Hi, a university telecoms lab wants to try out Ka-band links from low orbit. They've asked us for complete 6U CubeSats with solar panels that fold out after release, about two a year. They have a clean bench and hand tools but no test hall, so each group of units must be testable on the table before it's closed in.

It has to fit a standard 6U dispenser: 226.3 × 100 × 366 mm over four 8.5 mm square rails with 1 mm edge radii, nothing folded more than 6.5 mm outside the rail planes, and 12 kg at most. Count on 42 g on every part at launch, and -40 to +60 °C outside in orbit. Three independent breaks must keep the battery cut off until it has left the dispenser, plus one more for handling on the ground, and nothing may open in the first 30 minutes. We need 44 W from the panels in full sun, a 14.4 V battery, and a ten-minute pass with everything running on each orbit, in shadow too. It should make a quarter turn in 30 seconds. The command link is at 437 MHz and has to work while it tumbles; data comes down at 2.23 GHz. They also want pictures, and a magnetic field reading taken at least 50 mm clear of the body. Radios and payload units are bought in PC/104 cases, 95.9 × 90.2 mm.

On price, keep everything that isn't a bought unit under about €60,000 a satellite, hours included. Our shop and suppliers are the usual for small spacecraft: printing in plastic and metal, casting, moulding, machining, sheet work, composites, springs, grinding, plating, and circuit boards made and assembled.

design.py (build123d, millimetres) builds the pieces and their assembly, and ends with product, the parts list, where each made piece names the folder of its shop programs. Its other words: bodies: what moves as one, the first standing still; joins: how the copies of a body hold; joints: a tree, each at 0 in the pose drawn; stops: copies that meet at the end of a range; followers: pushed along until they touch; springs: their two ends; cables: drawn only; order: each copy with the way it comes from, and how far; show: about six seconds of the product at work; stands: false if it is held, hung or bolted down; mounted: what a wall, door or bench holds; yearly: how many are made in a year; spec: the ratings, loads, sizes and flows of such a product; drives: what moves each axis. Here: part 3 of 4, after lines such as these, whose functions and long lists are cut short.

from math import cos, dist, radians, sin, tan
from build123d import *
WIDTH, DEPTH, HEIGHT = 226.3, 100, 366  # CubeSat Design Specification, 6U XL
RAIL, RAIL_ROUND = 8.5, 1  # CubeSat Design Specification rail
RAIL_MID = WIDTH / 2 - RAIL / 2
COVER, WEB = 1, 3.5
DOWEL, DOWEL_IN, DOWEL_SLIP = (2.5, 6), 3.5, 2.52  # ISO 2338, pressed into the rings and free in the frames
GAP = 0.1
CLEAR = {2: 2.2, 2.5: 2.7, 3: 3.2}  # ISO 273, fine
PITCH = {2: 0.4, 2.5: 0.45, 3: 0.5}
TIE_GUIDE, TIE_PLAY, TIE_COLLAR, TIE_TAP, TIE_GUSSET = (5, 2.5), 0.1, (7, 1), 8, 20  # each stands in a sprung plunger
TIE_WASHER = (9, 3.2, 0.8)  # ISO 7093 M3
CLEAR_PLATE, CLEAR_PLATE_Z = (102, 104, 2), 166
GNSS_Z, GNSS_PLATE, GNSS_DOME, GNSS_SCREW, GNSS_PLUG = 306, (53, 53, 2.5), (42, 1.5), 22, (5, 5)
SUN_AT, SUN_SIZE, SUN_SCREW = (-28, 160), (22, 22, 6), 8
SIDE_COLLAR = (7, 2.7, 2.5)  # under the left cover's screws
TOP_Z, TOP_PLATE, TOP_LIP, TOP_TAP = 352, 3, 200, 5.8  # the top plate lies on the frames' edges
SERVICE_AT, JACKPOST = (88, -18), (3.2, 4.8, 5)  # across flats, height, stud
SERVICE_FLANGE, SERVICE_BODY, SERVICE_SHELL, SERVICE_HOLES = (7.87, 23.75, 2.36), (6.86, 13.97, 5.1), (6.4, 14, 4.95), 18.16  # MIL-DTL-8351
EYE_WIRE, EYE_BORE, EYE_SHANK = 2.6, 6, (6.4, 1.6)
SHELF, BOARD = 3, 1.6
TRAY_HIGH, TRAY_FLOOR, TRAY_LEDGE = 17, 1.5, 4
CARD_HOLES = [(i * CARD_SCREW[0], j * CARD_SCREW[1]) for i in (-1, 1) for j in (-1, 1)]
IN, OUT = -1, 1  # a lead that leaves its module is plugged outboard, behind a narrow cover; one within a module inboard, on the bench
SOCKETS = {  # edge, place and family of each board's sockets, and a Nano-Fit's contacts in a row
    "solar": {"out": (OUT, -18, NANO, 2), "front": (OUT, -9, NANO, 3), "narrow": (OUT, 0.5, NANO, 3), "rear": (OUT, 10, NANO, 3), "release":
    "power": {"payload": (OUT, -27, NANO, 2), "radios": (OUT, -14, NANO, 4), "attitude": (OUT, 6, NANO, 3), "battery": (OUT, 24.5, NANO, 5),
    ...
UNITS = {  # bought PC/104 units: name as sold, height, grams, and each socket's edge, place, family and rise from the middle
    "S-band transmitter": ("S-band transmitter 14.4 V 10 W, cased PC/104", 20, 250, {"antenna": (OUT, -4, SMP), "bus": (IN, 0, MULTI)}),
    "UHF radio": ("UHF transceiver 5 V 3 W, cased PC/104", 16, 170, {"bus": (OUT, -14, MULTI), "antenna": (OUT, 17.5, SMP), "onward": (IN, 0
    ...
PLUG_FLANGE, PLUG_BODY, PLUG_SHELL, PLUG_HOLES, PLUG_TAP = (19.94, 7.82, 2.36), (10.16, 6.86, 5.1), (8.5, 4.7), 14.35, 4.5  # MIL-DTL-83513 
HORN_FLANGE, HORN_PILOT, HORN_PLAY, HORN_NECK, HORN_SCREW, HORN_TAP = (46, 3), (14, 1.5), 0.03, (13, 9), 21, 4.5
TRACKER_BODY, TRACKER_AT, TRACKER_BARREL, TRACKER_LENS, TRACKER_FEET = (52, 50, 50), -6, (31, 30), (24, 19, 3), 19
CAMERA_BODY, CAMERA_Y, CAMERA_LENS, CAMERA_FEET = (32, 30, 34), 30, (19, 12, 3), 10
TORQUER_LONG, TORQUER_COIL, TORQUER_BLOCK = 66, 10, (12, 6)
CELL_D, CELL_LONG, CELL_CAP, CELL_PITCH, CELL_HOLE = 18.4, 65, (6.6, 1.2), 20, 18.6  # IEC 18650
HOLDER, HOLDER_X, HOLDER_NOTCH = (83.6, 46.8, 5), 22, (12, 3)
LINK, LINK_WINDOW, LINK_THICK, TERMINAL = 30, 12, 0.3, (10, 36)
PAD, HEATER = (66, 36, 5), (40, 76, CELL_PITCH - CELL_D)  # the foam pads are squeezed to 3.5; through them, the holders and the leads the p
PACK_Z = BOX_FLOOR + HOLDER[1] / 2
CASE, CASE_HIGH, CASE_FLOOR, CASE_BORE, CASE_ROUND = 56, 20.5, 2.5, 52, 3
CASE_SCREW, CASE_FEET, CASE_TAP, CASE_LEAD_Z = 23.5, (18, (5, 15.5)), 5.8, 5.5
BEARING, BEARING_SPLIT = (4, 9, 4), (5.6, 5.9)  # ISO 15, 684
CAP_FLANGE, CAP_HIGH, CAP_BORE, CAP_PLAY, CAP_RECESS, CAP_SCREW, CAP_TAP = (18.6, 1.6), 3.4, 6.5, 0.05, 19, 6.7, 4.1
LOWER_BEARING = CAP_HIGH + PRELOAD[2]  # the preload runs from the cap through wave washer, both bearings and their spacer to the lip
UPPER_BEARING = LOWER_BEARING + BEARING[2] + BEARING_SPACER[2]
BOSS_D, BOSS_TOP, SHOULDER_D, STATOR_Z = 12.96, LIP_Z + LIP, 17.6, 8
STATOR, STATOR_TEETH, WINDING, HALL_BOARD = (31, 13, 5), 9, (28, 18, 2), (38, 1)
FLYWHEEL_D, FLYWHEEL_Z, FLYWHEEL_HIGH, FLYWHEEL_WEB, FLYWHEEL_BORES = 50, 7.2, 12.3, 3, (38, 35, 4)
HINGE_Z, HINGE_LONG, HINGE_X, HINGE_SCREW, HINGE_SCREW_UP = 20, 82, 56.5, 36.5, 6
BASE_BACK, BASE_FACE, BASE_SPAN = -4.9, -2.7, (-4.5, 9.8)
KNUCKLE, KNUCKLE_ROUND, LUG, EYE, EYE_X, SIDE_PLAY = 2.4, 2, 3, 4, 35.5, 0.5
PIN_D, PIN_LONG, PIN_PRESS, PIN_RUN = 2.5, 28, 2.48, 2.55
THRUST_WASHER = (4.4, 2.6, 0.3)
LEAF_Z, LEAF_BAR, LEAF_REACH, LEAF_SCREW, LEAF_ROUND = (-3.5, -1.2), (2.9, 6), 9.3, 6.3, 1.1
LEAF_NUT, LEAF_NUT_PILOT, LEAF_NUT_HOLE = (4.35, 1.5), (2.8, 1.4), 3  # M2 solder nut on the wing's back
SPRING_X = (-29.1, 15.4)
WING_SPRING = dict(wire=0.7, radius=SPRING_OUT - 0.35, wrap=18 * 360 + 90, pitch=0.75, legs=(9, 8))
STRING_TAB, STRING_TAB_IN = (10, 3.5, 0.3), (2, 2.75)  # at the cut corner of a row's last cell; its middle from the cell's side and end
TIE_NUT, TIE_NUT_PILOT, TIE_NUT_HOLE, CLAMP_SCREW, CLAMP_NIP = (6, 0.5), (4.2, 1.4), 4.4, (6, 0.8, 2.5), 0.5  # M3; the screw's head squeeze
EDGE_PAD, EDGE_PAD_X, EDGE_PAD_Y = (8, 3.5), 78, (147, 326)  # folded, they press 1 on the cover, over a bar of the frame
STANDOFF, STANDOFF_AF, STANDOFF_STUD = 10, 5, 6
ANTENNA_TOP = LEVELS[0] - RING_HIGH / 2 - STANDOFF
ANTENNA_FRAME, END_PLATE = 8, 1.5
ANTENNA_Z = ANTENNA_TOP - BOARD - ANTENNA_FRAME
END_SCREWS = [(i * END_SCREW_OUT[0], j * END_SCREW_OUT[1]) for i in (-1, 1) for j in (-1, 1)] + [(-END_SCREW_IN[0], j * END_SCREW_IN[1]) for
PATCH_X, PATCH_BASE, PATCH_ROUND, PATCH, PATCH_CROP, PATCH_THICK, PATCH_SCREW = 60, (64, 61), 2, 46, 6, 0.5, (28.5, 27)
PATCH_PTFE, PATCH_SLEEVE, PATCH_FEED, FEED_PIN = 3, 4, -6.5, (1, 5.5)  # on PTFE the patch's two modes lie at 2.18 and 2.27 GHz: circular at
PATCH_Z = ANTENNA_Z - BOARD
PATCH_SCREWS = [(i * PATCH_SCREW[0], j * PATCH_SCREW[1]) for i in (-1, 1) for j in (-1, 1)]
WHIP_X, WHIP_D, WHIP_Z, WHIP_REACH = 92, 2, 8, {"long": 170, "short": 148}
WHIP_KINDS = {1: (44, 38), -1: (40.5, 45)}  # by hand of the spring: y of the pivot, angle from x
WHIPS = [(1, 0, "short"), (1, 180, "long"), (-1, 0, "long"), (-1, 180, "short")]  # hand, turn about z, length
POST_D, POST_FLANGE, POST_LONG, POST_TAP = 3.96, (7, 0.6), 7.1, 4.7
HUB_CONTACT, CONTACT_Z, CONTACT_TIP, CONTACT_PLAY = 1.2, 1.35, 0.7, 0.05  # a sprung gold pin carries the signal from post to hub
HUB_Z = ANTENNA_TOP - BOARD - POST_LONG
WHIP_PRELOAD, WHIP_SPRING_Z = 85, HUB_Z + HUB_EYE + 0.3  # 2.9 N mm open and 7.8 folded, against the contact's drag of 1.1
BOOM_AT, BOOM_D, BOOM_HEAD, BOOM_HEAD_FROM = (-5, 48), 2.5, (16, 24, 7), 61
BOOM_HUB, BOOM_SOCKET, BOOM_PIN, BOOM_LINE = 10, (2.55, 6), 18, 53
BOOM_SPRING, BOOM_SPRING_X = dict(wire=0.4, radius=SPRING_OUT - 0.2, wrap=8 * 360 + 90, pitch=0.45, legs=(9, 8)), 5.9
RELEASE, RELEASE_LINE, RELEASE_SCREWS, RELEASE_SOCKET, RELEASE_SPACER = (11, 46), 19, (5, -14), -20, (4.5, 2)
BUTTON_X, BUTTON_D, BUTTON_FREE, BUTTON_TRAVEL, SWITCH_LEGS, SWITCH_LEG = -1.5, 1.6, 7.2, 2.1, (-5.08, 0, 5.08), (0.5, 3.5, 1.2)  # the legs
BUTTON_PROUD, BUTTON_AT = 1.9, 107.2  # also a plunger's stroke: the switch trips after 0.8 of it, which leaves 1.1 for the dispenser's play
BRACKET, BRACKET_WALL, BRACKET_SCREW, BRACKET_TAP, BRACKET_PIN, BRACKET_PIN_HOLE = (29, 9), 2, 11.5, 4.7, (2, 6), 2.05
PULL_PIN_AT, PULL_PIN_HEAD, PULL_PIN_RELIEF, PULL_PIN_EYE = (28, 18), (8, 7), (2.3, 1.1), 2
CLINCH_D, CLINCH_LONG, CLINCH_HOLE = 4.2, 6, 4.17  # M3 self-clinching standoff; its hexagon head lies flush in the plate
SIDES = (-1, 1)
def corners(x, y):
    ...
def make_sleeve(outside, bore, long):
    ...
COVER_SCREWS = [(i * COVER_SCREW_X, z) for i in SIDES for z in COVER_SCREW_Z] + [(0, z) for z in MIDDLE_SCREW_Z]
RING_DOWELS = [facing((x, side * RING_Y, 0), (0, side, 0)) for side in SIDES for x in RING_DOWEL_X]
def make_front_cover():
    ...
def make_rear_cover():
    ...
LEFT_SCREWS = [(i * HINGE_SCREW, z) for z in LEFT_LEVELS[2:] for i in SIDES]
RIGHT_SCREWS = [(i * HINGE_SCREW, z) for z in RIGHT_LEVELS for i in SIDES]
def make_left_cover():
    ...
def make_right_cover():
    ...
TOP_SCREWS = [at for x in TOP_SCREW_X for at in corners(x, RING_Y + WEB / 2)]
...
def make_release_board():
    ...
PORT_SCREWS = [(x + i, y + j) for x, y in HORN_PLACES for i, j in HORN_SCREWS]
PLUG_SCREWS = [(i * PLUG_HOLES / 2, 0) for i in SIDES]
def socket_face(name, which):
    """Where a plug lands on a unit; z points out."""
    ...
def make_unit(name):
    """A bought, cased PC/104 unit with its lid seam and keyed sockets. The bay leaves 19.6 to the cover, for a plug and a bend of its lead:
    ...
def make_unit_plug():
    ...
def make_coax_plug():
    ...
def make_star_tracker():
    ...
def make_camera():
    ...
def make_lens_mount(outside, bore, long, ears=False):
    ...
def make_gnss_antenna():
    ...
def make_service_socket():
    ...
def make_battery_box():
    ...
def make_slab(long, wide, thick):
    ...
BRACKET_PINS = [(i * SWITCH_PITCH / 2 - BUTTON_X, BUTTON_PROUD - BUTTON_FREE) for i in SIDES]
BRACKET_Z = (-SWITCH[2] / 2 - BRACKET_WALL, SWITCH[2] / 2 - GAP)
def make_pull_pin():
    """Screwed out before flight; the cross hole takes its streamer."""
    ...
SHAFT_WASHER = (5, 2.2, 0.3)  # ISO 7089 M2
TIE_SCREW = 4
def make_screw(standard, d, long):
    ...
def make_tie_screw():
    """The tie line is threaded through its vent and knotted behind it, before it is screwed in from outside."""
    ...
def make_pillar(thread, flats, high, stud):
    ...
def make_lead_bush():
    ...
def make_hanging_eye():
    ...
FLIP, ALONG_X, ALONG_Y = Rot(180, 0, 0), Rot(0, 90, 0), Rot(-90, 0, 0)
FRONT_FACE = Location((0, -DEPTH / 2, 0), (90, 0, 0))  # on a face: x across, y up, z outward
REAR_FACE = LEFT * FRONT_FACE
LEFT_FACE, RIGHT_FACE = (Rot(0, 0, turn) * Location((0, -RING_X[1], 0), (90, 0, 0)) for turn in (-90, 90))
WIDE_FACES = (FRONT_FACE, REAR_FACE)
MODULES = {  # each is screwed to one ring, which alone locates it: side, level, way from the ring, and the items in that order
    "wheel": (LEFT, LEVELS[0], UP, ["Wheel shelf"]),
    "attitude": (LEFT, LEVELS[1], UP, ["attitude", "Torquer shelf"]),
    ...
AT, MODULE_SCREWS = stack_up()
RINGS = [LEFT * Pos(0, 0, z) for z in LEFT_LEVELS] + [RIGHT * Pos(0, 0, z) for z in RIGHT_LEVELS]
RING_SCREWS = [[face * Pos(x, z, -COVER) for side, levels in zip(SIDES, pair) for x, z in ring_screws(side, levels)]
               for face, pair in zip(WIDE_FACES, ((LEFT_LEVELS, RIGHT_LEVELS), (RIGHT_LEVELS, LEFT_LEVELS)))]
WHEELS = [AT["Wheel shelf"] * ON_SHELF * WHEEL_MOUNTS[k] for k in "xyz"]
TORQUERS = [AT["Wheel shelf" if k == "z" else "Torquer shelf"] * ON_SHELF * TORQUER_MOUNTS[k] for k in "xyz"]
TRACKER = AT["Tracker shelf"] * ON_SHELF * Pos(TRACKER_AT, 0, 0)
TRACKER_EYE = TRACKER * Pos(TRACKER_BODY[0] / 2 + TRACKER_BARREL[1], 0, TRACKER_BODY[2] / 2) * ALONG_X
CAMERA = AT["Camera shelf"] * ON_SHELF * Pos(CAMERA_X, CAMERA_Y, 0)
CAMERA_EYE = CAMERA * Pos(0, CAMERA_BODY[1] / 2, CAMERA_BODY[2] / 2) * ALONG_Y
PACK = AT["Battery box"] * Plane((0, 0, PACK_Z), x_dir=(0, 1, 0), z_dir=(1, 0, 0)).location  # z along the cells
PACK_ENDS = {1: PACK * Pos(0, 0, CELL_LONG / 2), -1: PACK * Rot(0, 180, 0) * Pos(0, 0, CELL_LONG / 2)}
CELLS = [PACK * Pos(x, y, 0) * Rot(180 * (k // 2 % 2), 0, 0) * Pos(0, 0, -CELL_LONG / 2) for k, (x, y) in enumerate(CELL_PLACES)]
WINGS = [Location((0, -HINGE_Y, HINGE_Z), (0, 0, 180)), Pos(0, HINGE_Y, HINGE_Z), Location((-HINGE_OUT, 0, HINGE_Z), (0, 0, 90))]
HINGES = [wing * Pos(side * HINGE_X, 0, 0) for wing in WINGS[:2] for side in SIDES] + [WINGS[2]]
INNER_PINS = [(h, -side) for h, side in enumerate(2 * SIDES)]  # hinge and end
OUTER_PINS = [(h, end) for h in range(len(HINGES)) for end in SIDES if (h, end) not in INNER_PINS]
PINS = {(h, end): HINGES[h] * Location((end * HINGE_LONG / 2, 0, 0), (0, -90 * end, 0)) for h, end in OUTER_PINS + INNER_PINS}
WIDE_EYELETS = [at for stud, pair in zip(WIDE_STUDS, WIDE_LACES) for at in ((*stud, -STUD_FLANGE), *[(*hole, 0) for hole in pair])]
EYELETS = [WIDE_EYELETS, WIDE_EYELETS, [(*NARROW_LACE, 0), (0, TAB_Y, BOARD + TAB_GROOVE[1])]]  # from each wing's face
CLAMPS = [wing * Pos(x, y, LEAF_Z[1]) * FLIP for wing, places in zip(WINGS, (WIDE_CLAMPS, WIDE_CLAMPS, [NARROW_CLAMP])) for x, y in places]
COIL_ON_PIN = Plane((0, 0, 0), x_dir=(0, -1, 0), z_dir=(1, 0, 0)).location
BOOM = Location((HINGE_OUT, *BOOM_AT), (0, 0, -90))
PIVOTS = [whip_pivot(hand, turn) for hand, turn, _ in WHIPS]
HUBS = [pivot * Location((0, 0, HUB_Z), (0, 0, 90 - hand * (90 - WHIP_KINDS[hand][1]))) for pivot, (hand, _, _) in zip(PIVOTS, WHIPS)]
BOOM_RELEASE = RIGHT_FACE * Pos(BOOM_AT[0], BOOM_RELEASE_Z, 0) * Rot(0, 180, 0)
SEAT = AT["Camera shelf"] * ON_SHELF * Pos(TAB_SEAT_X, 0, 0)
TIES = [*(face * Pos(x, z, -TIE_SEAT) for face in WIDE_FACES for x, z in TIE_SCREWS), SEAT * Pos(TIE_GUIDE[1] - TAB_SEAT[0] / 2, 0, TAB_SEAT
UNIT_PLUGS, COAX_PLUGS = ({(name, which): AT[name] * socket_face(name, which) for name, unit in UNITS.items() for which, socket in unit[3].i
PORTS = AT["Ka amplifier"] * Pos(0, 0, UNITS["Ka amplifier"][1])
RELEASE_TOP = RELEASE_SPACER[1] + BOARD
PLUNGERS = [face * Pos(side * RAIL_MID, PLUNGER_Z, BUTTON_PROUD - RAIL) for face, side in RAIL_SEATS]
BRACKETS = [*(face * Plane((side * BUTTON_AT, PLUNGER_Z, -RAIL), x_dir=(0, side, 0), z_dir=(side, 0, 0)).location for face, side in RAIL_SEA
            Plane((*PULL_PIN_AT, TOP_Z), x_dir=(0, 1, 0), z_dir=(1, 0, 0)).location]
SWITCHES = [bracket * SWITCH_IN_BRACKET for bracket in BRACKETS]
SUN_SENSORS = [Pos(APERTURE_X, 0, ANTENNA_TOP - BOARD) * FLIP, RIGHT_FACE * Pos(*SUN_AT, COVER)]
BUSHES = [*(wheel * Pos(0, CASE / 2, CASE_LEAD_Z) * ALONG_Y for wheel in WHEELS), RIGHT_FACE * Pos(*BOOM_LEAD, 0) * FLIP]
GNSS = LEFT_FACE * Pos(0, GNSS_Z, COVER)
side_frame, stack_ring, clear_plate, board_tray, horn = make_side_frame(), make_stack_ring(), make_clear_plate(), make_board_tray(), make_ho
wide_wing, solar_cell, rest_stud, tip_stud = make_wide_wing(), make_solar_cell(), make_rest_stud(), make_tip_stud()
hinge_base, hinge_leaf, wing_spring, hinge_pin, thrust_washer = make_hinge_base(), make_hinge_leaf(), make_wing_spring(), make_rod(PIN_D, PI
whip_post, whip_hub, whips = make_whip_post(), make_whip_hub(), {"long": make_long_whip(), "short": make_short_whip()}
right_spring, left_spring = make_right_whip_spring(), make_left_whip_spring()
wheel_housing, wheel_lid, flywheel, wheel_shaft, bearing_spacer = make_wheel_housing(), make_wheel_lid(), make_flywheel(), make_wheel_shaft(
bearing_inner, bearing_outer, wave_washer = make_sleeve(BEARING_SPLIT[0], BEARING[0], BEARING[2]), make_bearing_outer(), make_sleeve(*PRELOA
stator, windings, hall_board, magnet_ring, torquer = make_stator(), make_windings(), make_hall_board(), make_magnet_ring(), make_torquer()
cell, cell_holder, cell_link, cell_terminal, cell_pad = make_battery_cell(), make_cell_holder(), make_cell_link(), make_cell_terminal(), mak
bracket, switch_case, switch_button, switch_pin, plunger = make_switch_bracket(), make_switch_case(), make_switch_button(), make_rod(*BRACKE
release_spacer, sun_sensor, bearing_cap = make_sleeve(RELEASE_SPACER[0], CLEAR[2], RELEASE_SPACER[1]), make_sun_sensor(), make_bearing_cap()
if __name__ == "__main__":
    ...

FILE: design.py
    wide_rib, edge_pad, string_tab, leaf_nut = make_wide_rib(), make_rod(*EDGE_PAD, 0.5), make_string_tab(), make_solder_nut(2, *LEAF_NUT, *LEAF_NUT_PILOT)
    tie_screw, tie_plunger, tie_spring, tie_washer, tail_screw = make_tie_screw(), make_tie_plunger(), make_tie_spring(), make_sleeve(*TIE_WASHER), make_screw("ISO4762", 3, TIE_TAP)

    eyelet, tie_nut, clamp_screw = make_eyelet(), make_solder_nut(3, *TIE_NUT, *TIE_NUT_PILOT), make_screw("low head", 3, CLAMP_SCREW[2])
    inner_pin, whip_contact, unit_plug, coax_plug = make_inner_hinge_pin(), make_whip_contact(), make_unit_plug(), make_coax_plug()
    standoff, side_collar, shaft_washer = make_pillar(2.5, STANDOFF_AF, STANDOFF, STANDOFF_STUD), make_sleeve(*SIDE_COLLAR), make_sleeve(*SHAFT_WASHER)
    dowel, jackpost, hanging_eye, patch_sleeve = make_rod(*DOWEL, 0.25), make_pillar(2, *JACKPOST), make_hanging_eye(), make_sleeve(PATCH_SLEEVE, CLEAR[2.5], PATCH_PTFE)
    module_screws = {name: [place * make_screw("ISO4762", 3, long) for place in places] for name, (long, places) in MODULE_SCREWS.items()}
    button = {long: make_screw("ISO7380", 2.5, long) for long in (4, 5, 6, 8, 16)}
    sunk = {long: make_screw("ISO10642", 2.5, long) for long in (8, 10)}
    pan = {long: make_screw("ISO7045", 2, long) for long in (3, 5, 8)}
    cap = {long: make_screw("ISO4762", 2, long) for long in (5, 6, 8, 12)}
    small_sunk, lead_bush = make_screw("ISO10642", 2, 5), make_lead_bush()
    under_wing, on_wing = Pos(0, 0, LEAF_Z[1]), Pos(0, 0, WING_BACK)

    assembly = Compound(children=[
        *[face * side_frame for face in WIDE_FACES],  # Side frame
        *[place * stack_ring for place in RINGS],  # Stack ring
        *[place * sunk[8] for places in RING_SCREWS for place in places],  # Ring screw
        *[ring * place * Pos(0, 0, -DOWEL_IN) * dowel for ring in RINGS for place in RING_DOWELS],  # Ring dowel
        *module_screws["wheel"],  # Wheel module screw
        *module_screws["attitude"],  # Attitude module screw
        *module_screws["battery"],  # Battery module screw
        *module_screws["modem"],  # Modem module screw
        *module_screws["radio"],  # Radio module screw
        *module_screws["computer"],  # Computer module screw
        *module_screws["Ka"],  # Ka module screw
        FRONT_FACE * Pos(0, 0, -COVER) * make_front_cover(),  # Front cover-1
        REAR_FACE * Pos(0, 0, -COVER) * make_rear_cover(),  # Rear cover-1
        LEFT_FACE * make_left_cover(),  # Left cover-1
        RIGHT_FACE * make_right_cover(),  # Right cover-1
        *[face * Pos(x, z, 0) * button[4] for face in WIDE_FACES for x, z in COVER_SCREWS],  # Cover screw
        *[LEFT_FACE * Pos(x, z, COVER) * side_collar for x, z in LEFT_SCREWS],  # Brass washer
        *[LEFT_FACE * Pos(x, z, COVER + SIDE_COLLAR[2]) * button[8] for x, z in LEFT_SCREWS],  # Collar screw
        *[RIGHT_FACE * Pos(x, z, COVER) * button[6] for x, z in RIGHT_SCREWS],  # Side screw
        *[face * Pos(0, CLEAR_PLATE_Z, 0) * clear_plate for face in WIDE_FACES],  # Clear plate
        *[place * Pos(0, 0, TIE_COLLAR[1]) * tie_screw for place in TIES],  # Tie screw
        *[place * tie_plunger for place in TIES],  # Tie plunger
        *[place * Pos(0, 0, TIE_TAIL) * tie_spring for place in TIES],  # Tie spring
        *[place * Pos(0, 0, TIE_TAIL - TIE_WASHER[2]) * tie_washer for place in TIES],  # Tie washer
        *[place * Pos(0, 0, TIE_TAIL - TIE_WASHER[2]) * FLIP * tail_screw for place in TIES],  # Tail screw
        *[place * lead_bush for place in BUSHES],  # Lead bush
        *[Pos(x, y, TOP_Z + TOP_PLATE) * cap[8] for x, y in TOP_SCREWS],  # Top screw
        Pos(0, 0, TOP_Z) * make_top_plate(),  # Top plate-1
        *[Pos(side * RAIL_MID, RAIL / 2 - DEPTH / 2, HEIGHT) * hanging_eye for side in SIDES],  # Hanging eye

        *[wing * under_wing * wide_wing for wing in WINGS[:2]],  # Wide wing
        WINGS[2] * under_wing * make_narrow_wing(),  # Narrow wing-1
        *[wing * under_wing * Location((x, y, 0), (0, 0, turn)) * solar_cell for wing, cells in zip(WINGS, (WIDE_CELLS, WIDE_CELLS, NARROW_CELLS)) for x, y, turn in cells],  # Solar cell
        *[wing * under_wing * Pos(x, y, 0) * rest_stud for wing in WINGS[:2] for x, y in WIDE_STUDS],  # Rest stud
        *[wing * under_wing * Pos(*at) * eyelet for wing, places in zip(WINGS, EYELETS) for at in places],  # Tie eyelet
        *[place * tie_nut for place in CLAMPS],  # Tie nut
        *[place * Pos(0, 0, TIE_NUT[1] + CLAMP_NIP) * clamp_screw for place in CLAMPS],  # Clamp screw
        *[WINGS[2] * on_wing * Pos(x, y, 0) * tip_stud for x, y in TIP_STUDS],  # Tip stud
        WINGS[2] * on_wing * Pos(0, TAB_Y, 0) * make_hold_down_tab(),  # Hold-down tab-1
        *[wing * under_wing * Pos(x, y, -STRING_TAB[2]) * string_tab for wing in WINGS[:2] for x, y in STRING_TABS],  # String tab
        *[wing * on_wing * wide_rib for wing in WINGS[:2]],  # Wide rib
        WINGS[2] * on_wing * make_narrow_rib(),  # Narrow rib-1
        *[wing * on_wing * Pos(x, y, 0) * edge_pad for wing in WINGS[:2] for x, y in EDGE_PADS],  # Edge pad
        *[hinge * hinge_base for hinge in HINGES],  # Hinge base
        *[hinge * hinge_leaf for hinge in HINGES],  # Hinge leaf
        *[hinge * Pos(x, 0, 0) * COIL_ON_PIN * wing_spring for hinge in HINGES for x in SPRING_X],  # Wing spring
        *[PINS[pin] * hinge_pin for pin in OUTER_PINS],  # Hinge pin
        *[PINS[pin] * inner_pin for pin in INNER_PINS],  # Inner hinge pin
        *[place * Pos(x + j * (EYE + SIDE_PLAY) / 2 - THRUST_WASHER[2] / 2, 0, 0) * ALONG_X * thrust_washer
          for place, x in [*((hinge, side * EYE_X) for hinge in HINGES for side in SIDES), (BOOM, 0)] for j in SIDES],  # Thrust washer
        *[hinge * on_wing * Pos(x, y, 0) * leaf_nut for hinge in HINGES for x, y in LEAF_SCREWS],  # Leaf nut
        *[hinge * Pos(x, y, LEAF_Z[0]) * FLIP * small_sunk for hinge in HINGES for x, y in LEAF_SCREWS],  # Leaf screw
        *[hinge * Pos(side * HINGE_SCREW, BASE_FACE, HINGE_SCREW_UP) * ALONG_Y * sunk[10] for hinge in HINGES for side in SIDES],  # Hinge screw

        *[Pos(x, y, ANTENNA_TOP) * standoff for x, y in END_SCREWS],  # Standoff
        Pos(0, 0, ANTENNA_TOP - BOARD) * make_antenna_board(),  # Antenna board-1
        Pos(0, 0, ANTENNA_Z) * make_antenna_frame(),  # Antenna frame-1
        Pos(0, 0, ANTENNA_Z - END_PLATE) * make_end_plate(),  # End plate-1
        *[Pos(x, y, ANTENNA_Z - END_PLATE) * FLIP * button[16] for x, y in END_SCREWS],  # End screw
        Pos(PATCH_X, 0, PATCH_Z + PATCH_PTFE) * make_patch_board(),  # Patch board-1
        Pos(PATCH_X, 0, PATCH_Z) * make_patch_base(),  # Patch base-1
        Pos(PATCH_X, 0, PATCH_Z - PATCH_THICK) * make_patch(),  # Patch-1
        Pos(PATCH_X + PATCH_FEED, 0, PATCH_Z - PATCH_THICK) * make_rod(*FEED_PIN, GAP),  # Feed pin-1
        *[Pos(PATCH_X + x, y, PATCH_Z) * patch_sleeve for x, y in PATCH_SCREWS],  # Patch sleeve
        *[Pos(PATCH_X + x, y, PATCH_Z) * FLIP * button[8] for x, y in PATCH_SCREWS],  # Patch screw
        *[pivot * Pos(0, 0, HUB_Z) * whip_post for pivot in PIVOTS],  # Whip post
        *[pivot * Pos(0, 0, ANTENNA_TOP) * pan[5] for pivot in PIVOTS],  # Post screw
        *[place * whip_hub for place in HUBS],  # Whip hub
        *[place * Pos(POST_D / 2, 0, CONTACT_Z) * ALONG_X * whip_contact for place in HUBS],  # Whip contact
        *[place * Pos(WHIP_FROM, 0, WHIP_Z - HUB_Z) * ALONG_X * whips[kind] for place, (_, _, kind) in zip(HUBS, WHIPS) if kind == "long"],  # Long whip
        *[place * Pos(WHIP_FROM, 0, WHIP_Z - HUB_Z) * ALONG_X * whips[kind] for place, (_, _, kind) in zip(HUBS, WHIPS) if kind == "short"],  # Short whip
        *[pivot * Pos(0, 0, WHIP_SPRING_Z) * right_spring for pivot in PIVOTS[:2]],  # Right whip spring
        *[pivot * Pos(0, 0, WHIP_SPRING_Z) * left_spring for pivot in PIVOTS[2:]],  # Left whip spring

        BOOM * make_boom_base(),  # Boom base-1
        BOOM * make_boom_hub(),  # Boom hub-1
        BOOM * Pos(0, BOOM_ROD[0], 0) * ALONG_Y * make_boom_rod(),  # Boom rod-1
        BOOM * Pos(0, BOOM_HEAD_FROM, 0) * make_magnetometer(),  # Magnetometer-1
        BOOM * Pos(BOOM_LUGS[0] - LUG / 2, 0, 0) * ALONG_X * make_rod(PIN_D, BOOM_PIN),  # Boom pin-1
        BOOM * Pos(BOOM_SPRING_X, 0, 0) * COIL_ON_PIN * make_boom_spring(),  # Boom spring-1
        BOOM_RELEASE * Pos(0, 0, RELEASE_SPACER[1]) * make_release_board(),  # Release board-1
        *[BOOM_RELEASE * Pos(0, y, 0) * release_spacer for y in RELEASE_SCREWS],  # Release spacer
        *[BOOM_RELEASE * Pos(0, y, RELEASE_TOP) * pan[8] for y in RELEASE_SCREWS],  # Boom screw

        AT["Wheel shelf"] * make_wheel_shelf(),  # Wheel shelf-1
        *[AT["Wheel shelf"] * Pos(x, y, 0) * FLIP * button[8] for x, y in WHEEL_SHELF_HOLES],  # Shelf screw
        *[wheel * wheel_housing for wheel in WHEELS],  # Wheel housing
        *[wheel * Pos(0, 0, CASE_HIGH) * wheel_lid for wheel in WHEELS],  # Wheel lid
        *[wheel * Pos(x, y, CASE_HIGH + COVER) * button[5] for wheel in WHEELS for x, y in CASE_SCREWS],  # Lid screw
        *[wheel * flywheel for wheel in WHEELS],  # Flywheel
        *[wheel * wheel_shaft for wheel in WHEELS],  # Wheel shaft
        *[wheel * Pos(0, 0, z) * bearing_inner for wheel in WHEELS for z in (LOWER_BEARING, UPPER_BEARING)],  # Bearing inner ring
        *[wheel * Pos(0, 0, z) * bearing_outer for wheel in WHEELS for z in (LOWER_BEARING, UPPER_BEARING)],  # Bearing outer ring
        *[wheel * Pos(0, 0, LOWER_BEARING + BEARING[2]) * bearing_spacer for wheel in WHEELS],  # Bearing spacer
        *[wheel * Pos(0, 0, CAP_HIGH) * wave_washer for wheel in WHEELS],  # Wave washer
        *[wheel * bearing_cap for wheel in WHEELS],  # Bearing cap
        *[wheel * Pos(x, y, 0) * FLIP * small_sunk for wheel in WHEELS for x, y in CAP_SCREWS],  # Cap screw
        *[wheel * Pos(0, 0, LOWER_BEARING - SHAFT_WASHER[2]) * shaft_washer for wheel in WHEELS],  # Shaft washer
        *[wheel * Pos(0, 0, LOWER_BEARING - SHAFT_WASHER[2]) * FLIP * cap[5] for wheel in WHEELS],  # Shaft screw
        *[wheel * Pos(0, 0, STATOR_Z) * stator for wheel in WHEELS],  # Motor stator
        *[wheel * Pos(0, 0, STATOR_Z) * windings for wheel in WHEELS],  # Motor windings
        *[wheel * Pos(0, 0, STATOR_Z - WINDING[2] - HALL_BOARD[1]) * hall_board for wheel in WHEELS],  # Motor Hall board
        *[wheel * Pos(0, 0, FLYWHEEL_Z) * magnet_ring for wheel in WHEELS],  # Motor rotor
        AT["Torquer shelf"] * make_torquer_shelf(),  # Torquer shelf-1
        *[place * torquer for place in TORQUERS],  # Torque rod
        *[AT["Torquer shelf"] * Pos(x, y, 0) * FLIP * button[6] for x, y in TORQUER_SHELF_HOLES],  # Torquer screw
        AT["Tracker shelf"] * make_tracker_shelf(),  # Tracker shelf-1
        TRACKER * make_star_tracker(),  # Star tracker-1
        TRACKER_EYE * make_lens_mount(*TRACKER_LENS),  # Tracker lens mount-1
        TRACKER_EYE * make_rod(TRACKER_LENS[1], TRACKER_LENS[2] - 0.5),  # Tracker lens-1
        *[AT["Tracker shelf"] * Pos(x, y, 0) * FLIP * button[8] for x, y in TRACKER_SHELF_HOLES],  # Tracker screw
        AT["Camera shelf"] * make_camera_shelf(),  # Camera shelf-1
        CAMERA * make_camera(),  # Camera-1
        CAMERA_EYE * make_lens_mount(*CAMERA_LENS, ears=True),  # Camera lens mount-1
        CAMERA_EYE * make_rod(CAMERA_LENS[1], CAMERA_LENS[2] - 0.5),  # Camera lens-1
        SEAT * make_tab_seat(),  # Tab seat-1
        *[AT["Camera shelf"] * Pos(x, y, 0) * FLIP * button[8] for x, y in CAMERA_SHELF_HOLES],  # Camera screw
        SUN_SENSORS[0] * sun_sensor,  # End sun sensor-1
        SUN_SENSORS[1] * sun_sensor,  # Side sun sensor-1
        *[place * Pos(i * SUN_SCREW, i * SUN_SCREW, -wall) * FLIP * pan[5] for place, wall in zip(SUN_SENSORS, (BOARD, COVER)) for i in SIDES],  # Sensor screw
        GNSS * make_gnss_antenna(),  # Navigation antenna-1
        GNSS * Pos(0, 0, GNSS_PLATE[2]) * make_rod(*GNSS_DOME, 0.6),  # Navigation radome-1
        *[GNSS * Pos(x, y, -COVER) * FLIP * pan[3] for x, y in corners(GNSS_SCREW, GNSS_SCREW)],  # Antenna screw

        *[AT[name] * board_tray for name in SOCKETS],  # Board tray
        *[AT[name] * Pos(x, y, TRAY_LEDGE + BOARD) * button[5] for name in SOCKETS for x, y in CARD_HOLES],  # Board screw
        AT["solar"] * Pos(0, 0, TRAY_LEDGE) * make_solar_board(),  # Solar board-1
        AT["power"] * Pos(0, 0, TRAY_LEDGE) * make_power_board(),  # Power board-1
        AT["computer"] * Pos(0, 0, TRAY_LEDGE) * make_computer_board(),  # Computer board-1
        AT["attitude"] * Pos(0, 0, TRAY_LEDGE) * make_attitude_board(),  # Attitude board-1
        AT["battery"] * Pos(0, 0, TRAY_LEDGE) * make_battery_board(),  # Battery board-1
        AT["S-band transmitter"] * make_unit("S-band transmitter"),  # S-band transmitter-1
        AT["UHF radio"] * make_unit("UHF radio"),  # UHF radio-1
        AT["Payload supply"] * make_unit("Payload supply"),  # Payload supply-1
        AT["Navigation receiver"] * make_unit("Navigation receiver"),  # Navigation receiver-1
        AT["Ka converter"] * make_unit("Ka converter"),  # Ka converter-1
        AT["Ka amplifier"] * make_unit("Ka amplifier"),  # Ka amplifier-1
        AT["Payload computer"] * make_unit("Payload computer"),  # Payload computer-1
        AT["Modem"] * make_unit("Modem"),  # Modem-1
        *[place * unit_plug for place in UNIT_PLUGS.values()],  # Unit plug
        *[place * Pos(x, y, PLUG_FLANGE[2]) * cap[6] for place in UNIT_PLUGS.values() for x, y in PLUG_SCREWS],  # Plug screw
        *[place * coax_plug for place in COAX_PLUGS.values()],  # Coax plug
        *[PORTS * Pos(x, y, 0) * horn for x, y in HORN_PLACES],  # Horn
        *[PORTS * Pos(x, y, HORN_FLANGE[1]) * cap[6] for x, y in PORT_SCREWS],  # Horn screw

        AT["Battery box"] * make_battery_box(),  # Battery box-1
        *[place * cell for place in CELLS],  # Battery cell
        *[PACK * Pos(0, 0, side * (HOLDER_X + HOLDER[2] / 2)) * cell_holder for side in SIDES],  # Cell holder
        *[PACK_ENDS[end] * Pos(x * CELL_PITCH, 0, 0) * cell_link for end, x in ((1, -1), (-1, 0), (1, 1))],  # Cell link
        *[PACK_ENDS[-1] * Pos(x * CELL_PITCH, 0, 0) * cell_terminal for x in (1.5, -1.5)],  # Cell terminal
        *[PACK_ENDS[end] * Pos(0, -1, LINK_THICK) * cell_pad for end in SIDES],  # Cell pad
        AT["Battery box"] * Pos(0, 0, PACK_Z - HEATER[2] / 2) * make_slab(*HEATER),  # Battery heater-1

        *[place * bracket for place in BRACKETS],  # Switch bracket
        *[place * Pos(x, y, BRACKET_Z[0]) * switch_pin for place in BRACKETS for x, y in BRACKET_PINS],  # Switch pin
        *[place * Pos(i * BRACKET_SCREW, -BRACKET[1], 0) * Rot(90, 0, 0) * cap[12] for place in BRACKETS for i in SIDES],  # Bracket screw
        *[place * switch_case for place in SWITCHES],  # Switch
        *[place * Pos(0, -BUTTON_PROUD * (k == 3), 0) * switch_button for k, place in enumerate(SWITCHES)],  # Switch button
        *[place * plunger for place in PLUNGERS],  # Rail plunger
        Pos(*PULL_PIN_AT, TOP_Z) * make_sleeve(CLINCH_D, 3, CLINCH_LONG),  # Pull pin nut-1
        Pos(*PULL_PIN_AT, TOP_Z + CLINCH_LONG) * make_pull_pin(),  # Pull pin-1
        Pos(*SERVICE_AT, TOP_Z + TOP_PLATE) * make_service_socket(),  # Service socket-1
        *[Pos(x, y, TOP_Z + TOP_PLATE + SERVICE_FLANGE[2] + JACKPOST[1]) * FLIP * jackpost for x, y in JACKPOSTS],  # Jackpost
    ])


# ================================================================ product
def named(name, count=1, block=0):
    """The names of a run of copies: the block-th run of so many."""
    return [f"{name}-{block * count + k + 1}" for k in range(count)]


def one(name, k=0):
    return f"{name}-{k + 1}"


def thread(d, start, end, male=False):
    return {"male": male, "d": d, "pitch": PITCH[d], "from": list(start), "to": list(end)}


def bought(name, material, finish, grams, threads=None):
    return {"bought": name, "material": material, "finish": finish, "grams": grams, **({"threads": threads} if threads else {})}


ALLOY, SHEET, STAINLESS, BRASS, WIRE = "aluminium 6061-T6", "aluminium 5052-H32", "stainless steel 303", "brass C360", "stainless spring steel 301"
STRONG_ALLOY = "aluminium 7075-T6"
BLACK, WHITE, BARE = "black anodised", "white paint", "aluminium"
MADE = {
    (ALLOY, BLACK): ["Side frame", "Hinge base", "Switch bracket", "Wheel housing", "Board tray", "Battery box", "Tab seat"],
    (ALLOY, BARE): ["Stack ring", "Wheel shelf", "Torquer shelf", "Tracker shelf", "Camera shelf", "Rest stud", "Tip stud", "Hold-down tab", "Horn", "Boom base", "Boom hub", "Bearing cap"],
    (STRONG_ALLOY, BLACK): ["Hinge leaf"],
    (STRONG_ALLOY, BARE): ["Boom rod"],
    (ALLOY, WHITE): ["Top plate"],
    (ALLOY, "red anodised"): ["Pull pin"],
    (SHEET, WHITE): ["Front cover", "Rear cover", "Left cover", "Right cover", "End plate"],
    (SHEET, BLACK): ["Wheel lid"],
    (STAINLESS, "stainless steel"): ["Flywheel", "Wheel shaft", "Bearing spacer", "Tie plunger"],
    ("stainless steel 304", "stainless steel"): ["Tie spring", "Inner hinge pin"],  # hard drawn
    (BRASS, "brass"): ["Whip hub"],
    (BRASS, "gold"): ["Whip post"],
    (WIRE, "silver"): ["Long whip", "Short whip"],
    ("brass C260", "#e8cf6a gold"): ["Patch"],
    ("nickel silver", "nickel silver"): ["Cell link", "Cell terminal", "String tab"],
    (WIRE, "stainless steel"): ["Wing spring", "Boom spring", "Right whip spring", "Left whip spring"],
    ("acetal (POM)", "black plastic"): ["Rail plunger"],
    ("phenolic laminate", "black plastic"): ["Antenna frame"],
    ("phenolic laminate", "white plastic"): ["Wide rib", "Narrow rib"],
    ("PTFE", "white plastic"): ["Patch base"],
    ("phenolic laminate", "brown plastic"): ["Cell holder"],
    ("acrylic", "clear"): ["Clear plate"],
    ("foam", "grey rubber"): ["Cell pad"],  # firm silicone foam, 0.07 W/m K
    ("FR4", "white plastic"): ["Wide wing", "Narrow wing"],
    ("FR4", "black plastic"): ["Antenna board"],
    ("FR4", "green plastic"): ["Patch board", "Release board", "Solar board", "Power board", "Computer board", "Attitude board", "Battery board"],
}
PIECES = {name: {"folder": name.lower().replace(" ", "_").replace("-", "_"), "material": material, "finish": finish, **({"flexible": True} if name.endswith("spring") and name != "Tie spring" else {})}
          for (material, finish), names in MADE.items() for name in names}
PIECES["Pull pin"]["threads"] = [thread(3, (0, 0, -PULL_PIN_RELIEF[1]), (0, 0, -CLINCH_LONG), male=True)]

STANDARD = {  # every screw is set with thread lock
    "ISO7380 M2.5x4": ["Cover screw"], "ISO7380 M2.5x5": ["Lid screw", "Board screw"], "ISO7380 M2.5x6": ["Side screw", "Torquer screw"],
    "ISO7380 M2.5x8": ["Patch screw", "Shelf screw", "Tracker screw", "Camera screw", "Collar screw"], "ISO7380 M2.5x16": ["End screw"],
    "ISO10642 M2x5": ["Leaf screw", "Cap screw"], "ISO10642 M2.5x8": ["Ring screw"], "ISO10642 M2.5x10": ["Hinge screw"],
    "ISO7045 M2x3": ["Antenna screw"], "ISO7045 M2x5": ["Post screw", "Sensor screw"], "ISO7045 M2x8": ["Boom screw"],
    "ISO4762 M2x5": ["Shaft screw"], "ISO4762 M2x6": ["Horn screw", "Plug screw"], "ISO4762 M2x8": ["Top screw"], "ISO4762 M2x12": ["Bracket screw"], f"ISO4762 M3x{TIE_TAP}": ["Tail screw"], "ISO7089 M2": ["Shaft washer"],
    f"ISO2338 {PIN_D}x{PIN_LONG}": ["Hinge pin"], f"ISO2338 {PIN_D}x{BOOM_PIN}": ["Boom pin"], "ISO2338 2x6": ["Switch pin"], "ISO2338 2.5x6": ["Ring dowel"],
    "BEARING 684": ["Bearing inner ring", "Bearing outer ring"],
}
PIECES |= {name: {"bought": sold, "finish": "stainless steel"} for sold, names in STANDARD.items() for name in names}
PIECES |= {f"{name.capitalize()} module screw": {"bought": f"ISO4762 M3x{long}", "finish": "stainless steel"} for name, (long, _) in MODULE_SCREWS.items()}
PIECES["Leaf screw"]["finish"] = "blackened steel"

MOTOR = "frameless brushless outrunner motor 38 x 5, 12 V 0.5 A, 10 ohm, 7 mN m an ampere, Hall sensors"
MICROSWITCH = "long-stroke separation microswitch 12.8 x 6.5 x 5.8, stroke 2.1, trips at 0.8, 1 A 24 V"
SUN_SENSOR, TRACKER_UNIT, CAMERA_UNIT = "two-axis fine sun sensor 3.3 V 0.1 W", "star tracker with baffle 5 V 1.2 W", "colour camera module 5 V 0.6 W"
GNSS_UNIT = "active GNSS patch antenna 53 x 53, 3.3 V"
SUN_THREADS = [thread(2, (i * SUN_SCREW, i * SUN_SCREW, 0), (i * SUN_SCREW, i * SUN_SCREW, SUN_SIZE[2] - 1)) for i in SIDES]


def foot_threads(feet):
    return [thread(2.5, (x, y, 0), (x, y, CASE_TAP)) for x, y in corners(feet, feet)]


def pillar_threads(d, high, stud):
    return [thread(d, (0, 0, high + 1.5 * PITCH[d]), (0, 0, high + stud), male=True), thread(d, (0, 0, 0), (0, 0, min(stud, high - 1)))]


PIECES |= {name: bought(sold, BARE, "#c9b46a anodised" if name.startswith("Ka") else "grey anodised", grams) for name, (sold, _, grams, _) in UNITS.items()}
for name, which in UNIT_PLUGS:
    PIECES[name].setdefault("threads", []).extend(thread(2, *[point(socket_face(name, which), x, y, z) for z in (0, -PLUG_TAP)]) for x, y in PLUG_SCREWS)
PIECES["Ka amplifier"]["threads"] += [thread(2, (x, y, UNITS["Ka amplifier"][1]), (x, y, UNITS["Ka amplifier"][1] - HORN_TAP)) for x, y in PORT_SCREWS]
PIECES |= {
    "Hanging eye": bought("closed eye screw M3, eye 6, stainless", "stainless steel", "stainless steel", 1.43, [thread(3, (0, 0, -EYE_SHANK[0]), (0, 0, 0), male=True)]),
    "Standoff": bought("brass hexagon pillar M2.5 x 10 with a 6 stud", "brass", "brass", 1.87, pillar_threads(2.5, STANDOFF, STANDOFF_STUD)),
    "Brass washer": bought("brass spacer washer 2.7 x 7 x 2.5", "brass", "brass", 0.7),
    "Jackpost": bought("stainless jackpost M2 for a micro-D socket", "stainless steel", "stainless steel", 0.36, pillar_threads(2, *JACKPOST[1:])),
    "Tie screw": bought("vented hexagon screw M3 x 4, bore 1.2, stainless", "stainless steel", "stainless steel", 0.58, [thread(3, (0, 0, 0), (0, 0, -TIE_SCREW), male=True)]),
    "Tie washer": bought("large washer 3.2 x 9 x 0.8, stainless", "stainless steel", "stainless steel", 0.35),
    "Tie eyelet": bought("polished alumina thread-guide eyelet for a 3 hole, bore 1.2", "ceramic", "white plastic", 0.05),
    "Tie nut": bought("tinned steel solder nut M3, 0.5 high, for a 4.4 hole", "steel", "tin", 0.16, [thread(3, (0, 0, -TIE_NUT_PILOT[1]), (0, 0, TIE_NUT[1]))]),
    "Clamp screw": bought("ultra-low-head screw M3 x 2.5, head 6 x 0.8, stainless, painted white", "stainless steel", WHITE, 0.3, [thread(3, (0, 0, 0), (0, 0, -CLAMP_SCREW[2]), male=True)]),
    "Whip contact": bought("gold-plated sprung contact pin 1.15 x 9.6, stroke 1, 0.7 N at 0.6", "brass", "gold", 0.06),
    "Unit plug": bought("9-way micro-D plug 3 A, potted on its lead", BARE, "nickel", 2),
    "Coax plug": bought("SMP push-on coaxial plug 50 ohm, full detent, soldered on its lead", "brass", "gold", 0.8),
    "Leaf nut": bought("tinned steel solder nut M2, 1.5 high, for a 3 hole", "steel", "tin", 0.17, [thread(2, (0, 0, -LEAF_NUT_PILOT[1]), (0, 0, LEAF_NUT[1]))]),
    "Edge pad": bought("silicone pad 8 x 3.5, 50 Shore A, low outgassing", "silicone", "white rubber", 0.2),
    "Feed pin": bought("gold-plated brass pin 1 x 5.5", "brass", "gold", 0.04),
    "Patch sleeve": bought("aluminium spacer 2.7 x 4 x 3", BARE, BARE, 0.06),
    "Pull pin nut": bought("self-clinching standoff M3 x 6, threaded through, stainless", "stainless steel", "stainless steel", 0.35, [thread(3, (0, 0, CLINCH_LONG), (0, 0, 0))]),
    "Solar cell": bought("triple-junction solar cell 80 x 40 with cover glass and tabs, 2.4 V 0.5 A", "gallium arsenide", "#0b0b10 gloss paint", 3.6),
    "Thrust washer": bought("PTFE thrust washer 2.6 x 4.4 x 0.3", "PTFE", "black plastic", 0.01),
    "Lead bush": bought("silicone cable bush for a 4 hole, 2 long", "silicone", "white rubber", 0.04),
    "Release spacer": bought("PEEK spacer 2.2 x 4.5 x 2", "PEEK", "beige plastic", 0.03),
    "Wave washer": bought("wave spring washer for a 684 bearing, 7 x 8.8, free height 0.8, 8 N at 0.4", "spring steel", "stainless steel", 0.02),
    "Motor stator": bought(MOTOR, "laminated silicon steel", "steel", 9),
    "Motor windings": bought(MOTOR, "copper, potted", "copper", 12),
    "Motor Hall board": bought(MOTOR, "glass-epoxy board", "green paint", 2),
    "Motor rotor": bought(MOTOR, "steel ring with samarium-cobalt magnets", "nickel", 15),
    "Torque rod": bought("magnetic torque rod 0.3 A m2, 5 V 0.15 A", "copper on a nickel-iron core", "copper", 45,
                         [thread(2.5, (0, 0, 0), (0, 0, CASE_TAP)), *[thread(2.5, (0, -TORQUER_BLOCK[0] / 2, z), (0, TORQUER_TAP - TORQUER_BLOCK[0] / 2, z)) for z in TORQUER_ENDS]]),
    "Star tracker": bought(TRACKER_UNIT, BARE, BLACK, 265, foot_threads(TRACKER_FEET)),
    "Tracker lens mount": bought(TRACKER_UNIT, BARE, BARE, 2),
    "Tracker lens": bought(TRACKER_UNIT, "glass", "#10141c gloss paint", 2),
    "Camera": bought(CAMERA_UNIT, BARE, BLACK, 85, foot_threads(CAMERA_FEET)),
    "Camera lens mount": bought(CAMERA_UNIT, BARE, BARE, 2),
    "Camera lens": bought(CAMERA_UNIT, "glass", "#10141c gloss paint", 1),
    "End sun sensor": bought(SUN_SENSOR, BARE, BLACK, 6, SUN_THREADS),
    "Side sun sensor": bought(SUN_SENSOR + ", bare", BARE, "grey anodised", 6, SUN_THREADS),
    "Navigation antenna": bought(GNSS_UNIT, BARE, "grey anodised", 20, [thread(2, (x, y, 0), (x, y, GNSS_PLATE[2])) for x, y in corners(GNSS_SCREW, GNSS_SCREW)]),
    "Navigation radome": bought(GNSS_UNIT, "ceramic", "#5d7480 paint", 6),
    "Magnetometer": bought("three-axis magnetometer head 3.3 V 0.05 W", "PEEK", "#ddd6c4 plastic", 5),
    "Battery cell": bought("lithium-ion cell 18650, 3.6 V 3.2 Ah, steel can", "steel", "nickel", 47),
    "Battery heater": bought("polyimide foil heater on a thermal pad, 14.4 V 8 W, with thermostat, thermal fuse and thermistor", "polyimide", "orange plastic", 7),
    "Switch": bought(MICROSWITCH, "pbt", "black plastic", 0.5),
    "Switch button": bought(MICROSWITCH, "pbt", "red plastic", 0.01),
    "Service socket": bought("15-way micro-D socket 3 A", BARE, "nickel", 3),
}

# ---------------------------------------------------------------- what moves
WING_NAMES, WING_BOARDS = ("front wing", "rear wing", "narrow wing"), ("Wide wing-1", "Wide wing-2", "Narrow wing-1")
WING_HINGES = ((0, 1), (2, 3), (4,))
WING_CELLS = [named("Solar cell", len(WIDE_CELLS), k) for k in (0, 1)] + [named("Solar cell", len(WIDE_CELLS), 2)[:len(NARROW_CELLS)]]
WING_STUDS = [named("Rest stud", 2, k) for k in (0, 1)] + [named("Tip stud", 2) + ["Hold-down tab-1"]]
WING_RIBS = [[one("Wide rib", k), *named("Edge pad", len(EDGE_PADS), k)] for k in (0, 1)] + [["Narrow rib-1"]]
WING_TABS = [named("String tab", len(STRING_TABS), k) for k in (0, 1)] + [[]]
WING_NUTS = [[nut for h in hinges for nut in named("Leaf nut", len(LEAF_SCREWS), h)] for hinges in WING_HINGES]
WING_EYELETS = [named("Tie eyelet", len(WIDE_EYELETS), k)[:len(places)] for k, places in enumerate(EYELETS)]
WING_TIES, TIE_NAMES = ((0, 1), (2, 3), (4,)), ("front lower tie", "front upper tie", "rear lower tie", "rear upper tie", "narrow tie")
TIE_NUTS, CLAMP_SCREWS = ([[one(piece, t) for t in ties] for ties in WING_TIES] for piece in ("Tie nut", "Clamp screw"))
PIN_NAMES = dict(zip(PINS, named("Hinge pin", len(OUTER_PINS)) + named("Inner hinge pin", len(INNER_PINS))))
WHIP_NAMES, WHIP_RODS = ("right rear whip", "left front whip", "left rear whip", "right front whip"), ("Short whip-1", "Long whip-1", "Long whip-2", "Short whip-2")
WHIP_SPRINGS = named("Right whip spring", 2) + named("Left whip spring", 2)
WHIP_FOLD = [180 - WHIP_KINDS[hand][1] for hand, _, _ in WHIPS]
WHEEL_NAMES = ("wheel x", "wheel y", "wheel z")
PLUNGER_NAMES, BUTTON_NAMES = [f"plunger {k + 1}" for k in range(3)], [f"button {k + 1}" for k in range(4)]
PULL_PIN_TURNS = 360 * CLINCH_LONG / PITCH[3]
X, Y, Z = (1, 0, 0), (0, 1, 0), (0, 0, 1)
WORLD = Location()


def back(along):
    return [-v for v in along]


def joint(name, kind, place, axis, limits=None, **more):
    return {"name": name, "type": kind, "on": "bus", "moves": name, "at": point(place, 0, 0, 0), "axis": way(place, *axis), **({"range": limits} if limits else {}), **more}


def spring(copy, body, place, wire, radius, wrap, pitch, legs, hand=1):
    out = radians(wrap)
    moving = (hand * (radius * cos(out) - legs[1] * sin(out)), radius * sin(out) + legs[1] * cos(out), pitch * wrap / 360)
    return {"copy": copy, "from": ["bus", point(place, hand * radius, -legs[0], 0)], "to": [body, point(place, *moving)]}


BODIES = {
    "bus": ["Side frame-1"],
    **{name: [WING_BOARDS[k], *WING_CELLS[k], *WING_TABS[k], *WING_STUDS[k], *WING_RIBS[k], *WING_NUTS[k], *WING_EYELETS[k], *TIE_NUTS[k], *CLAMP_SCREWS[k],
              *[copy for h in WING_HINGES[k] for copy in (one("Hinge leaf", h), *named("Leaf screw", 3, h))]]
       for k, name in enumerate(WING_NAMES)},
    **{name: [one(piece, t) for piece in ("Tie plunger", "Tie screw", "Tie washer", "Tail screw")] for t, name in enumerate(TIE_NAMES)},
    **{name: [one("Whip hub", k), WHIP_RODS[k], one("Whip contact", k)] for k, name in enumerate(WHIP_NAMES)},
    "boom": ["Boom hub-1", "Boom rod-1", "Magnetometer-1"],
    **{name: [*[one(piece, k) for piece in ("Flywheel", "Wheel shaft", "Motor rotor", "Bearing spacer", "Shaft washer", "Shaft screw")], *named("Bearing inner ring", 2, k)] for k, name in enumerate(WHEEL_NAMES)},
    **{name: [one("Rail plunger", k)] for k, name in enumerate(PLUNGER_NAMES)},
    **{name: [one("Switch button", k)] for k, name in enumerate(BUTTON_NAMES)},
    "pull pin": ["Pull pin-1"],
}
JOINTS = [
    *[joint(name, "hinge", place, X, [0, 90]) for name, place in zip(WING_NAMES, WINGS)],
    *[joint(name, "hinge", place * Pos(0, 0, HUB_Z), (0, 0, whip[0]), [0, fold]) for name, place, whip, fold in zip(WHIP_NAMES, PIVOTS, WHIPS, WHIP_FOLD)],
    joint("boom", "hinge", BOOM, X, [0, 90]),
    *[joint(TIE_NAMES[t], "slide", TIES[t], Z, [0, TIE_LIFT], after={wing: 90}, holds_by="load") for wing, ties in zip(WING_NAMES, WING_TIES) for t in ties],
    *[joint(name, "hinge", place * Pos(0, 0, UPPER_BEARING), Z) for name, place in zip(WHEEL_NAMES, WHEELS)],
    *[joint(name, "slide", place, back(Z), [0, BUTTON_PROUD], holds_by="load") for name, place in zip(PLUNGER_NAMES, PLUNGERS)],
    *[joint(name, "slide", place, back(Y), [-BUTTON_PROUD * (k == 3), round(BUTTON_TRAVEL - BUTTON_PROUD * (k == 3), 1)]) for k, (name, place) in enumerate(zip(BUTTON_NAMES, BRACKETS))],
    joint("pull pin", "screw", Pos(*PULL_PIN_AT, TOP_Z), Z, [0, PULL_PIN_TURNS], pitch=PITCH[3], comes_out=True),
]
STOPS = [
    *[{"joint": name, "at": 0, "between": [one("Hinge leaf", hinges[0]), one("Hinge base", hinges[0])]} for name, hinges in zip(WING_NAMES, WING_HINGES)],
    *[{"joint": name, "at": 90, "between": pair} for name, pair in zip(WING_NAMES, (["Wide rib-1", "Front cover-1"], ["Wide rib-2", "Rear cover-1"], ["Hold-down tab-1", "Tab seat-1"]))],
    *[{"joint": TIE_NAMES[t], "at": 0, "between": [one("Tie plunger", t), seat]} for seat, ties in zip(named("Side frame", 2) + ["Tab seat-1"], WING_TIES) for t in ties],
    *[{"joint": TIE_NAMES[t], "at": TIE_LIFT, "between": [one("Tie screw", t), rest]} for t, rest in enumerate(named("Rest stud", 4) + ["Hold-down tab-1"])],
    *[{"joint": name, "at": at, "between": [one("Whip hub", k), "Antenna frame-1"]} for k, name in enumerate(WHIP_NAMES) for at in (0, WHIP_FOLD[k])],
    {"joint": "boom", "at": 0, "between": ["Boom hub-1", "Boom base-1"]},
    {"joint": "boom", "at": 90, "between": ["Boom rod-1", "Boom base-1"]},
    *[{"joint": name, "at": 0, "between": [one("Rail plunger", k), one("Side frame", k > 0)]} for k, name in enumerate(PLUNGER_NAMES)],
]
FOLLOWERS = [{"joint": name, "between": [one("Switch button", k), pusher], "toward": -1} for k, (name, pusher) in enumerate(zip(BUTTON_NAMES, named("Rail plunger", 3) + ["Pull pin-1"]))]
SPRINGS = [
    *[spring(one("Wing spring", 2 * h + k), name, HINGES[h] * Pos(x, 0, 0) * COIL_ON_PIN, **WING_SPRING) for name, hinges in zip(WING_NAMES, WING_HINGES) for h in hinges for k, x in enumerate(SPRING_X)],
    *[spring(copy, name, place * Pos(0, 0, WHIP_SPRING_Z), **whip_spring(whip[0])) for copy, name, place, whip in zip(WHIP_SPRINGS, WHIP_NAMES, PIVOTS, WHIPS)],
    spring("Boom spring-1", "boom", BOOM * Pos(BOOM_SPRING_X, 0, 0) * COIL_ON_PIN, **BOOM_SPRING),
    *[{"copy": one("Tie spring", t), "from": ["bus", point(TIES[t], 0, 0, -TIE_GUIDE[1])], "to": [name, point(TIES[t], 0, 0, TIE_TAIL)]} for t, name in enumerate(TIE_NAMES)],
]
# At 6000 a minute and 0.5 A a motor asks 4.4 + 5 V, of a battery that gives 12 V when empty.
DRIVES = [{"joint": name, "by": [one("Motor stator", k), one("Motor rotor", k)], "rated": 0.002, "peak": 0.0035, "speed": 36000} for k, name in enumerate(WHEEL_NAMES)]

CELL_GROUPS = [named("Battery cell", 2, k) for k in range(4)]  # each pair in parallel
JOINS = [
    *[[copy, board, "glue"] for k, board in enumerate(WING_BOARDS) for copy in WING_CELLS[k] + WING_STUDS[k] + WING_RIBS[k]],  # the cells are soldered as well
    *[[copy, board, "solder"] for k, board in enumerate(WING_BOARDS) for copy in WING_TABS[k] + WING_NUTS[k] + TIE_NUTS[k]],
    *[[copy, seat, "glue"] for k in (0, 1) for copy, seat in zip(WING_EYELETS[k], [seat for stud in WING_STUDS[k] for seat in (stud, WING_BOARDS[k], WING_BOARDS[k])])],
    *[[copy, seat, "glue"] for copy, seat in zip(WING_EYELETS[2], ("Narrow wing-1", "Hold-down tab-1"))],
    *[[one("Coax plug", k), one(unit), "press"] for k, (unit, _) in enumerate(COAX_PLUGS)],
    *[[dowel, one("Stack ring", k), "press"] for k in range(len(RINGS)) for dowel in named("Ring dowel", len(RING_DOWELS), k)],
    *[[pin, one("Hinge base", h), "press"] for (h, _), pin in PIN_NAMES.items()],  # m6 in a reamed hole; a dab of epoxy locks each end as well
    ["Clear plate-1", "Front cover-1", "glue"], ["Clear plate-2", "Rear cover-1", "glue"],
    ["Patch base-1", "Patch board-1", "glue"], ["Patch-1", "Patch base-1", "glue"],  # the PTFE is etched for bonding
    ["Feed pin-1", "Patch-1", "solder"], ["Feed pin-1", "Patch board-1", "solder"],
    *[[copy, one("Whip hub", k), "solder"] for k, rod in enumerate(WHIP_RODS) for copy in (rod, one("Whip contact", k))],
    ["Pull pin nut-1", "Top plate-1", "press"],  # clinched
    ["Boom pin-1", "Boom base-1", "press"], ["Boom rod-1", "Boom hub-1", "glue"], ["Magnetometer-1", "Boom rod-1", "glue"],
    *[[one(a, k), one(b, k), how] for k in range(3) for a, b, how in (("Wheel shaft", "Flywheel", "press"), ("Motor rotor", "Flywheel", "glue"), ("Motor stator", "Wheel housing", "glue"))],
    *[[one("Bearing outer ring", 2 * k + 1), one("Wheel housing", k), "glue"] for k in range(3)],  # the fixed bearing, pressed against its lip by the preload as it cures; the lower one floats
    *[[one("Shaft screw", k), one("Wheel shaft", k), "glue"] for k in range(3)],  # it clamps the inner rings; thread lock, as the wheels turn both ways
    *[[cell, one("Cell link", k), "weld"] for k in range(3) for cell in CELL_GROUPS[k] + CELL_GROUPS[k + 1]],  # spot welds
    *[[cell, one("Cell terminal", k), "weld"] for k, group in enumerate((CELL_GROUPS[0], CELL_GROUPS[3])) for cell in group],
    *[[cell, holder, "glue"] for cell in named("Battery cell", 8) for holder in named("Cell holder", 2)],
    ["Battery heater-1", "Battery cell-3", "glue"], ["Cell pad-1", "Cell link-2", "glue"], ["Cell pad-2", "Cell link-1", "glue"],
    *[[pin, one("Switch bracket", k), "glue"] for k in range(4) for pin in named("Switch pin", 2, k)],
    *[[one("Switch", k), one("Switch bracket", k), "glue"] for k in range(4)],
    *[[bush, wall, "press"] for bush, wall in zip(named("Lead bush", 4), named("Wheel housing", 3) + ["Right cover-1"])],
]


# ---------------------------------------------------------------- order of assembly
def put(copies, along=None, travel=0, place=WORLD):
    step = {"put": [copies] if isinstance(copies, str) else copies}
    return step | {"from": way(place, *along), "travel": travel} if along else step


def group(name, *steps):
    return {"group": name, "steps": list(steps)}


def wheel_steps(k):
    """The rotor is balanced on its shaft first; it goes in from above, and the bearings from below."""
    up, down = (dict(along=along, travel=25, place=WHEELS[k]) for along in (Z, back(Z)))
    bearings = [[one(ring, 2 * k + j) for ring in ("Bearing inner ring", "Bearing outer ring")] for j in (0, 1)]
    above = [[one(f"Motor {part}", k) for part in ("stator", "windings", "Hall board")], f"@rotor {k + 1}"]
    below = [bearings[1], one("Bearing spacer", k), bearings[0], one("Shaft washer", k), one("Shaft screw", k), one("Wave washer", k), one("Bearing cap", k), named("Cap screw", 3, k)]
    return [group(f"rotor {k + 1}", put(one("Flywheel", k)), put(one("Wheel shaft", k), **down), put(one("Motor rotor", k), **down)),
            group(WHEEL_NAMES[k], put(one("Wheel housing", k)), put(one("Lead bush", k), Z, 5, BUSHES[k]), *[put(copies, **up) for copies in above], *[put(copies, **down) for copies in below],
                  put(one("Wheel lid", k), **up), put(named("Lid screw", 4, k), **up))]


def tray_steps(k, name):
    return group(name, put(one("Board tray", k)), put(f"{name.capitalize()} board-1", Z, 20), put(named("Board screw", 4, k), Z, 20))


def switch_steps(k):
    return group(f"switch {k + 1}", put(one("Switch bracket", k)), put(named("Switch pin", 2, k), Z, 10, BRACKETS[k]), put([one("Switch", k), one("Switch button", k)], Z, 10, BRACKETS[k]))


def switch_fitted(k):
    return [put(f"@switch {k + 1}", back(Y), 20, BRACKETS[k]), put(named("Bracket screw", 2, k), back(Y), 20, BRACKETS[k])]


def tie_fitted(t):
    """The tail screw winds the spring down to its fitted length."""
    return [put(one("Tie plunger", t), Z, 30, TIES[t]), *[put(one(piece, t), back(Z), 25, TIES[t]) for piece in ("Tie spring", "Tie washer", "Tail screw")]]


def plugs_fitted(edge, units):
    """The plugs on one edge of some units that stand in one column."""
    multi, coax = ([k for k, (unit, which) in enumerate(plugs) if unit in units and UNITS[unit][3][which][0] == edge] for plugs in (UNIT_PLUGS, COAX_PLUGS))
    copies = [one("Unit plug", k) for k in multi] + [one("Coax plug", k) for k in coax], [screw for k in multi for screw in named("Plug screw", 2, k)]
    return [put(run, (edge, 0, 0), 12, AT[units[0]]) for run in copies if run]


def frame_steps(k, switches):
    return group(f"frame {k + 1}", put(one("Side frame", k)), *[step for t in WING_TIES[k] for step in tie_fitted(t)],
                 *[step for j in switches for step in (put(one("Rail plunger", j), back(Z), 12, PLUNGERS[j]), *switch_fitted(j))])


def ring_steps(k):
    return [put(one("Stack ring", k)), *[put(named("Ring dowel", 2, 2 * k + j), (0, side, 0), 8, RINGS[k]) for j, side in enumerate(SIDES)]]


def module_steps(k, name):
    _, _, up, items = MODULES[name]
    horns = [put(named("Horn", 2), Z, 10), put(named("Horn screw", len(PORT_SCREWS)), Z, 45)] if name == "Ka" else []
    return group(f"{name} module", *ring_steps(k), *[put(one(item) if item in UNITS else f"@{item}", (0, 0, up), 20) for item in items],
                 put(named(f"{name.capitalize()} module screw", 4), (0, 0, up), MODULE_SCREWS[name][0] + 5), *horns, *plugs_fitted(IN, items))


def hinge_steps(h):
    place = HINGES[h]
    return group(f"hinge {h + 1}", put(one("Hinge base", h)), put(one("Hinge leaf", h), Y, 15, place), put(named("Thrust washer", 4, h), Z, 15, place), put(named("Wing spring", 2, h), Z, 15, place),
                 *[put(PIN_NAMES[h, end], (end, 0, 0), PIN_LONG + 2, place) for end in SIDES])


def wing_steps(k):
    if k < 2:
        fittings = [put(WING_RIBS[k], Z, 5), put(WING_STUDS[k], back(Z), 5), put(WING_EYELETS[k], back(Z), 5)]
    else:
        fittings = [put(WING_RIBS[k] + WING_STUDS[k][:-1], Z, 5), put("@tab", Z, 5), put(WING_EYELETS[k][0], back(Z), 5)]
    return group(WING_NAMES[k], put(WING_BOARDS[k]), put(WING_NUTS[k], Z, 5), put(TIE_NUTS[k], back(Z), 5), *fittings,
                 put(WING_CELLS[k][::2] + WING_TABS[k], back(Z), 5), put(WING_CELLS[k][1::2], back(Z), 5), put(CLAMP_SCREWS[k], back(Z), 5))
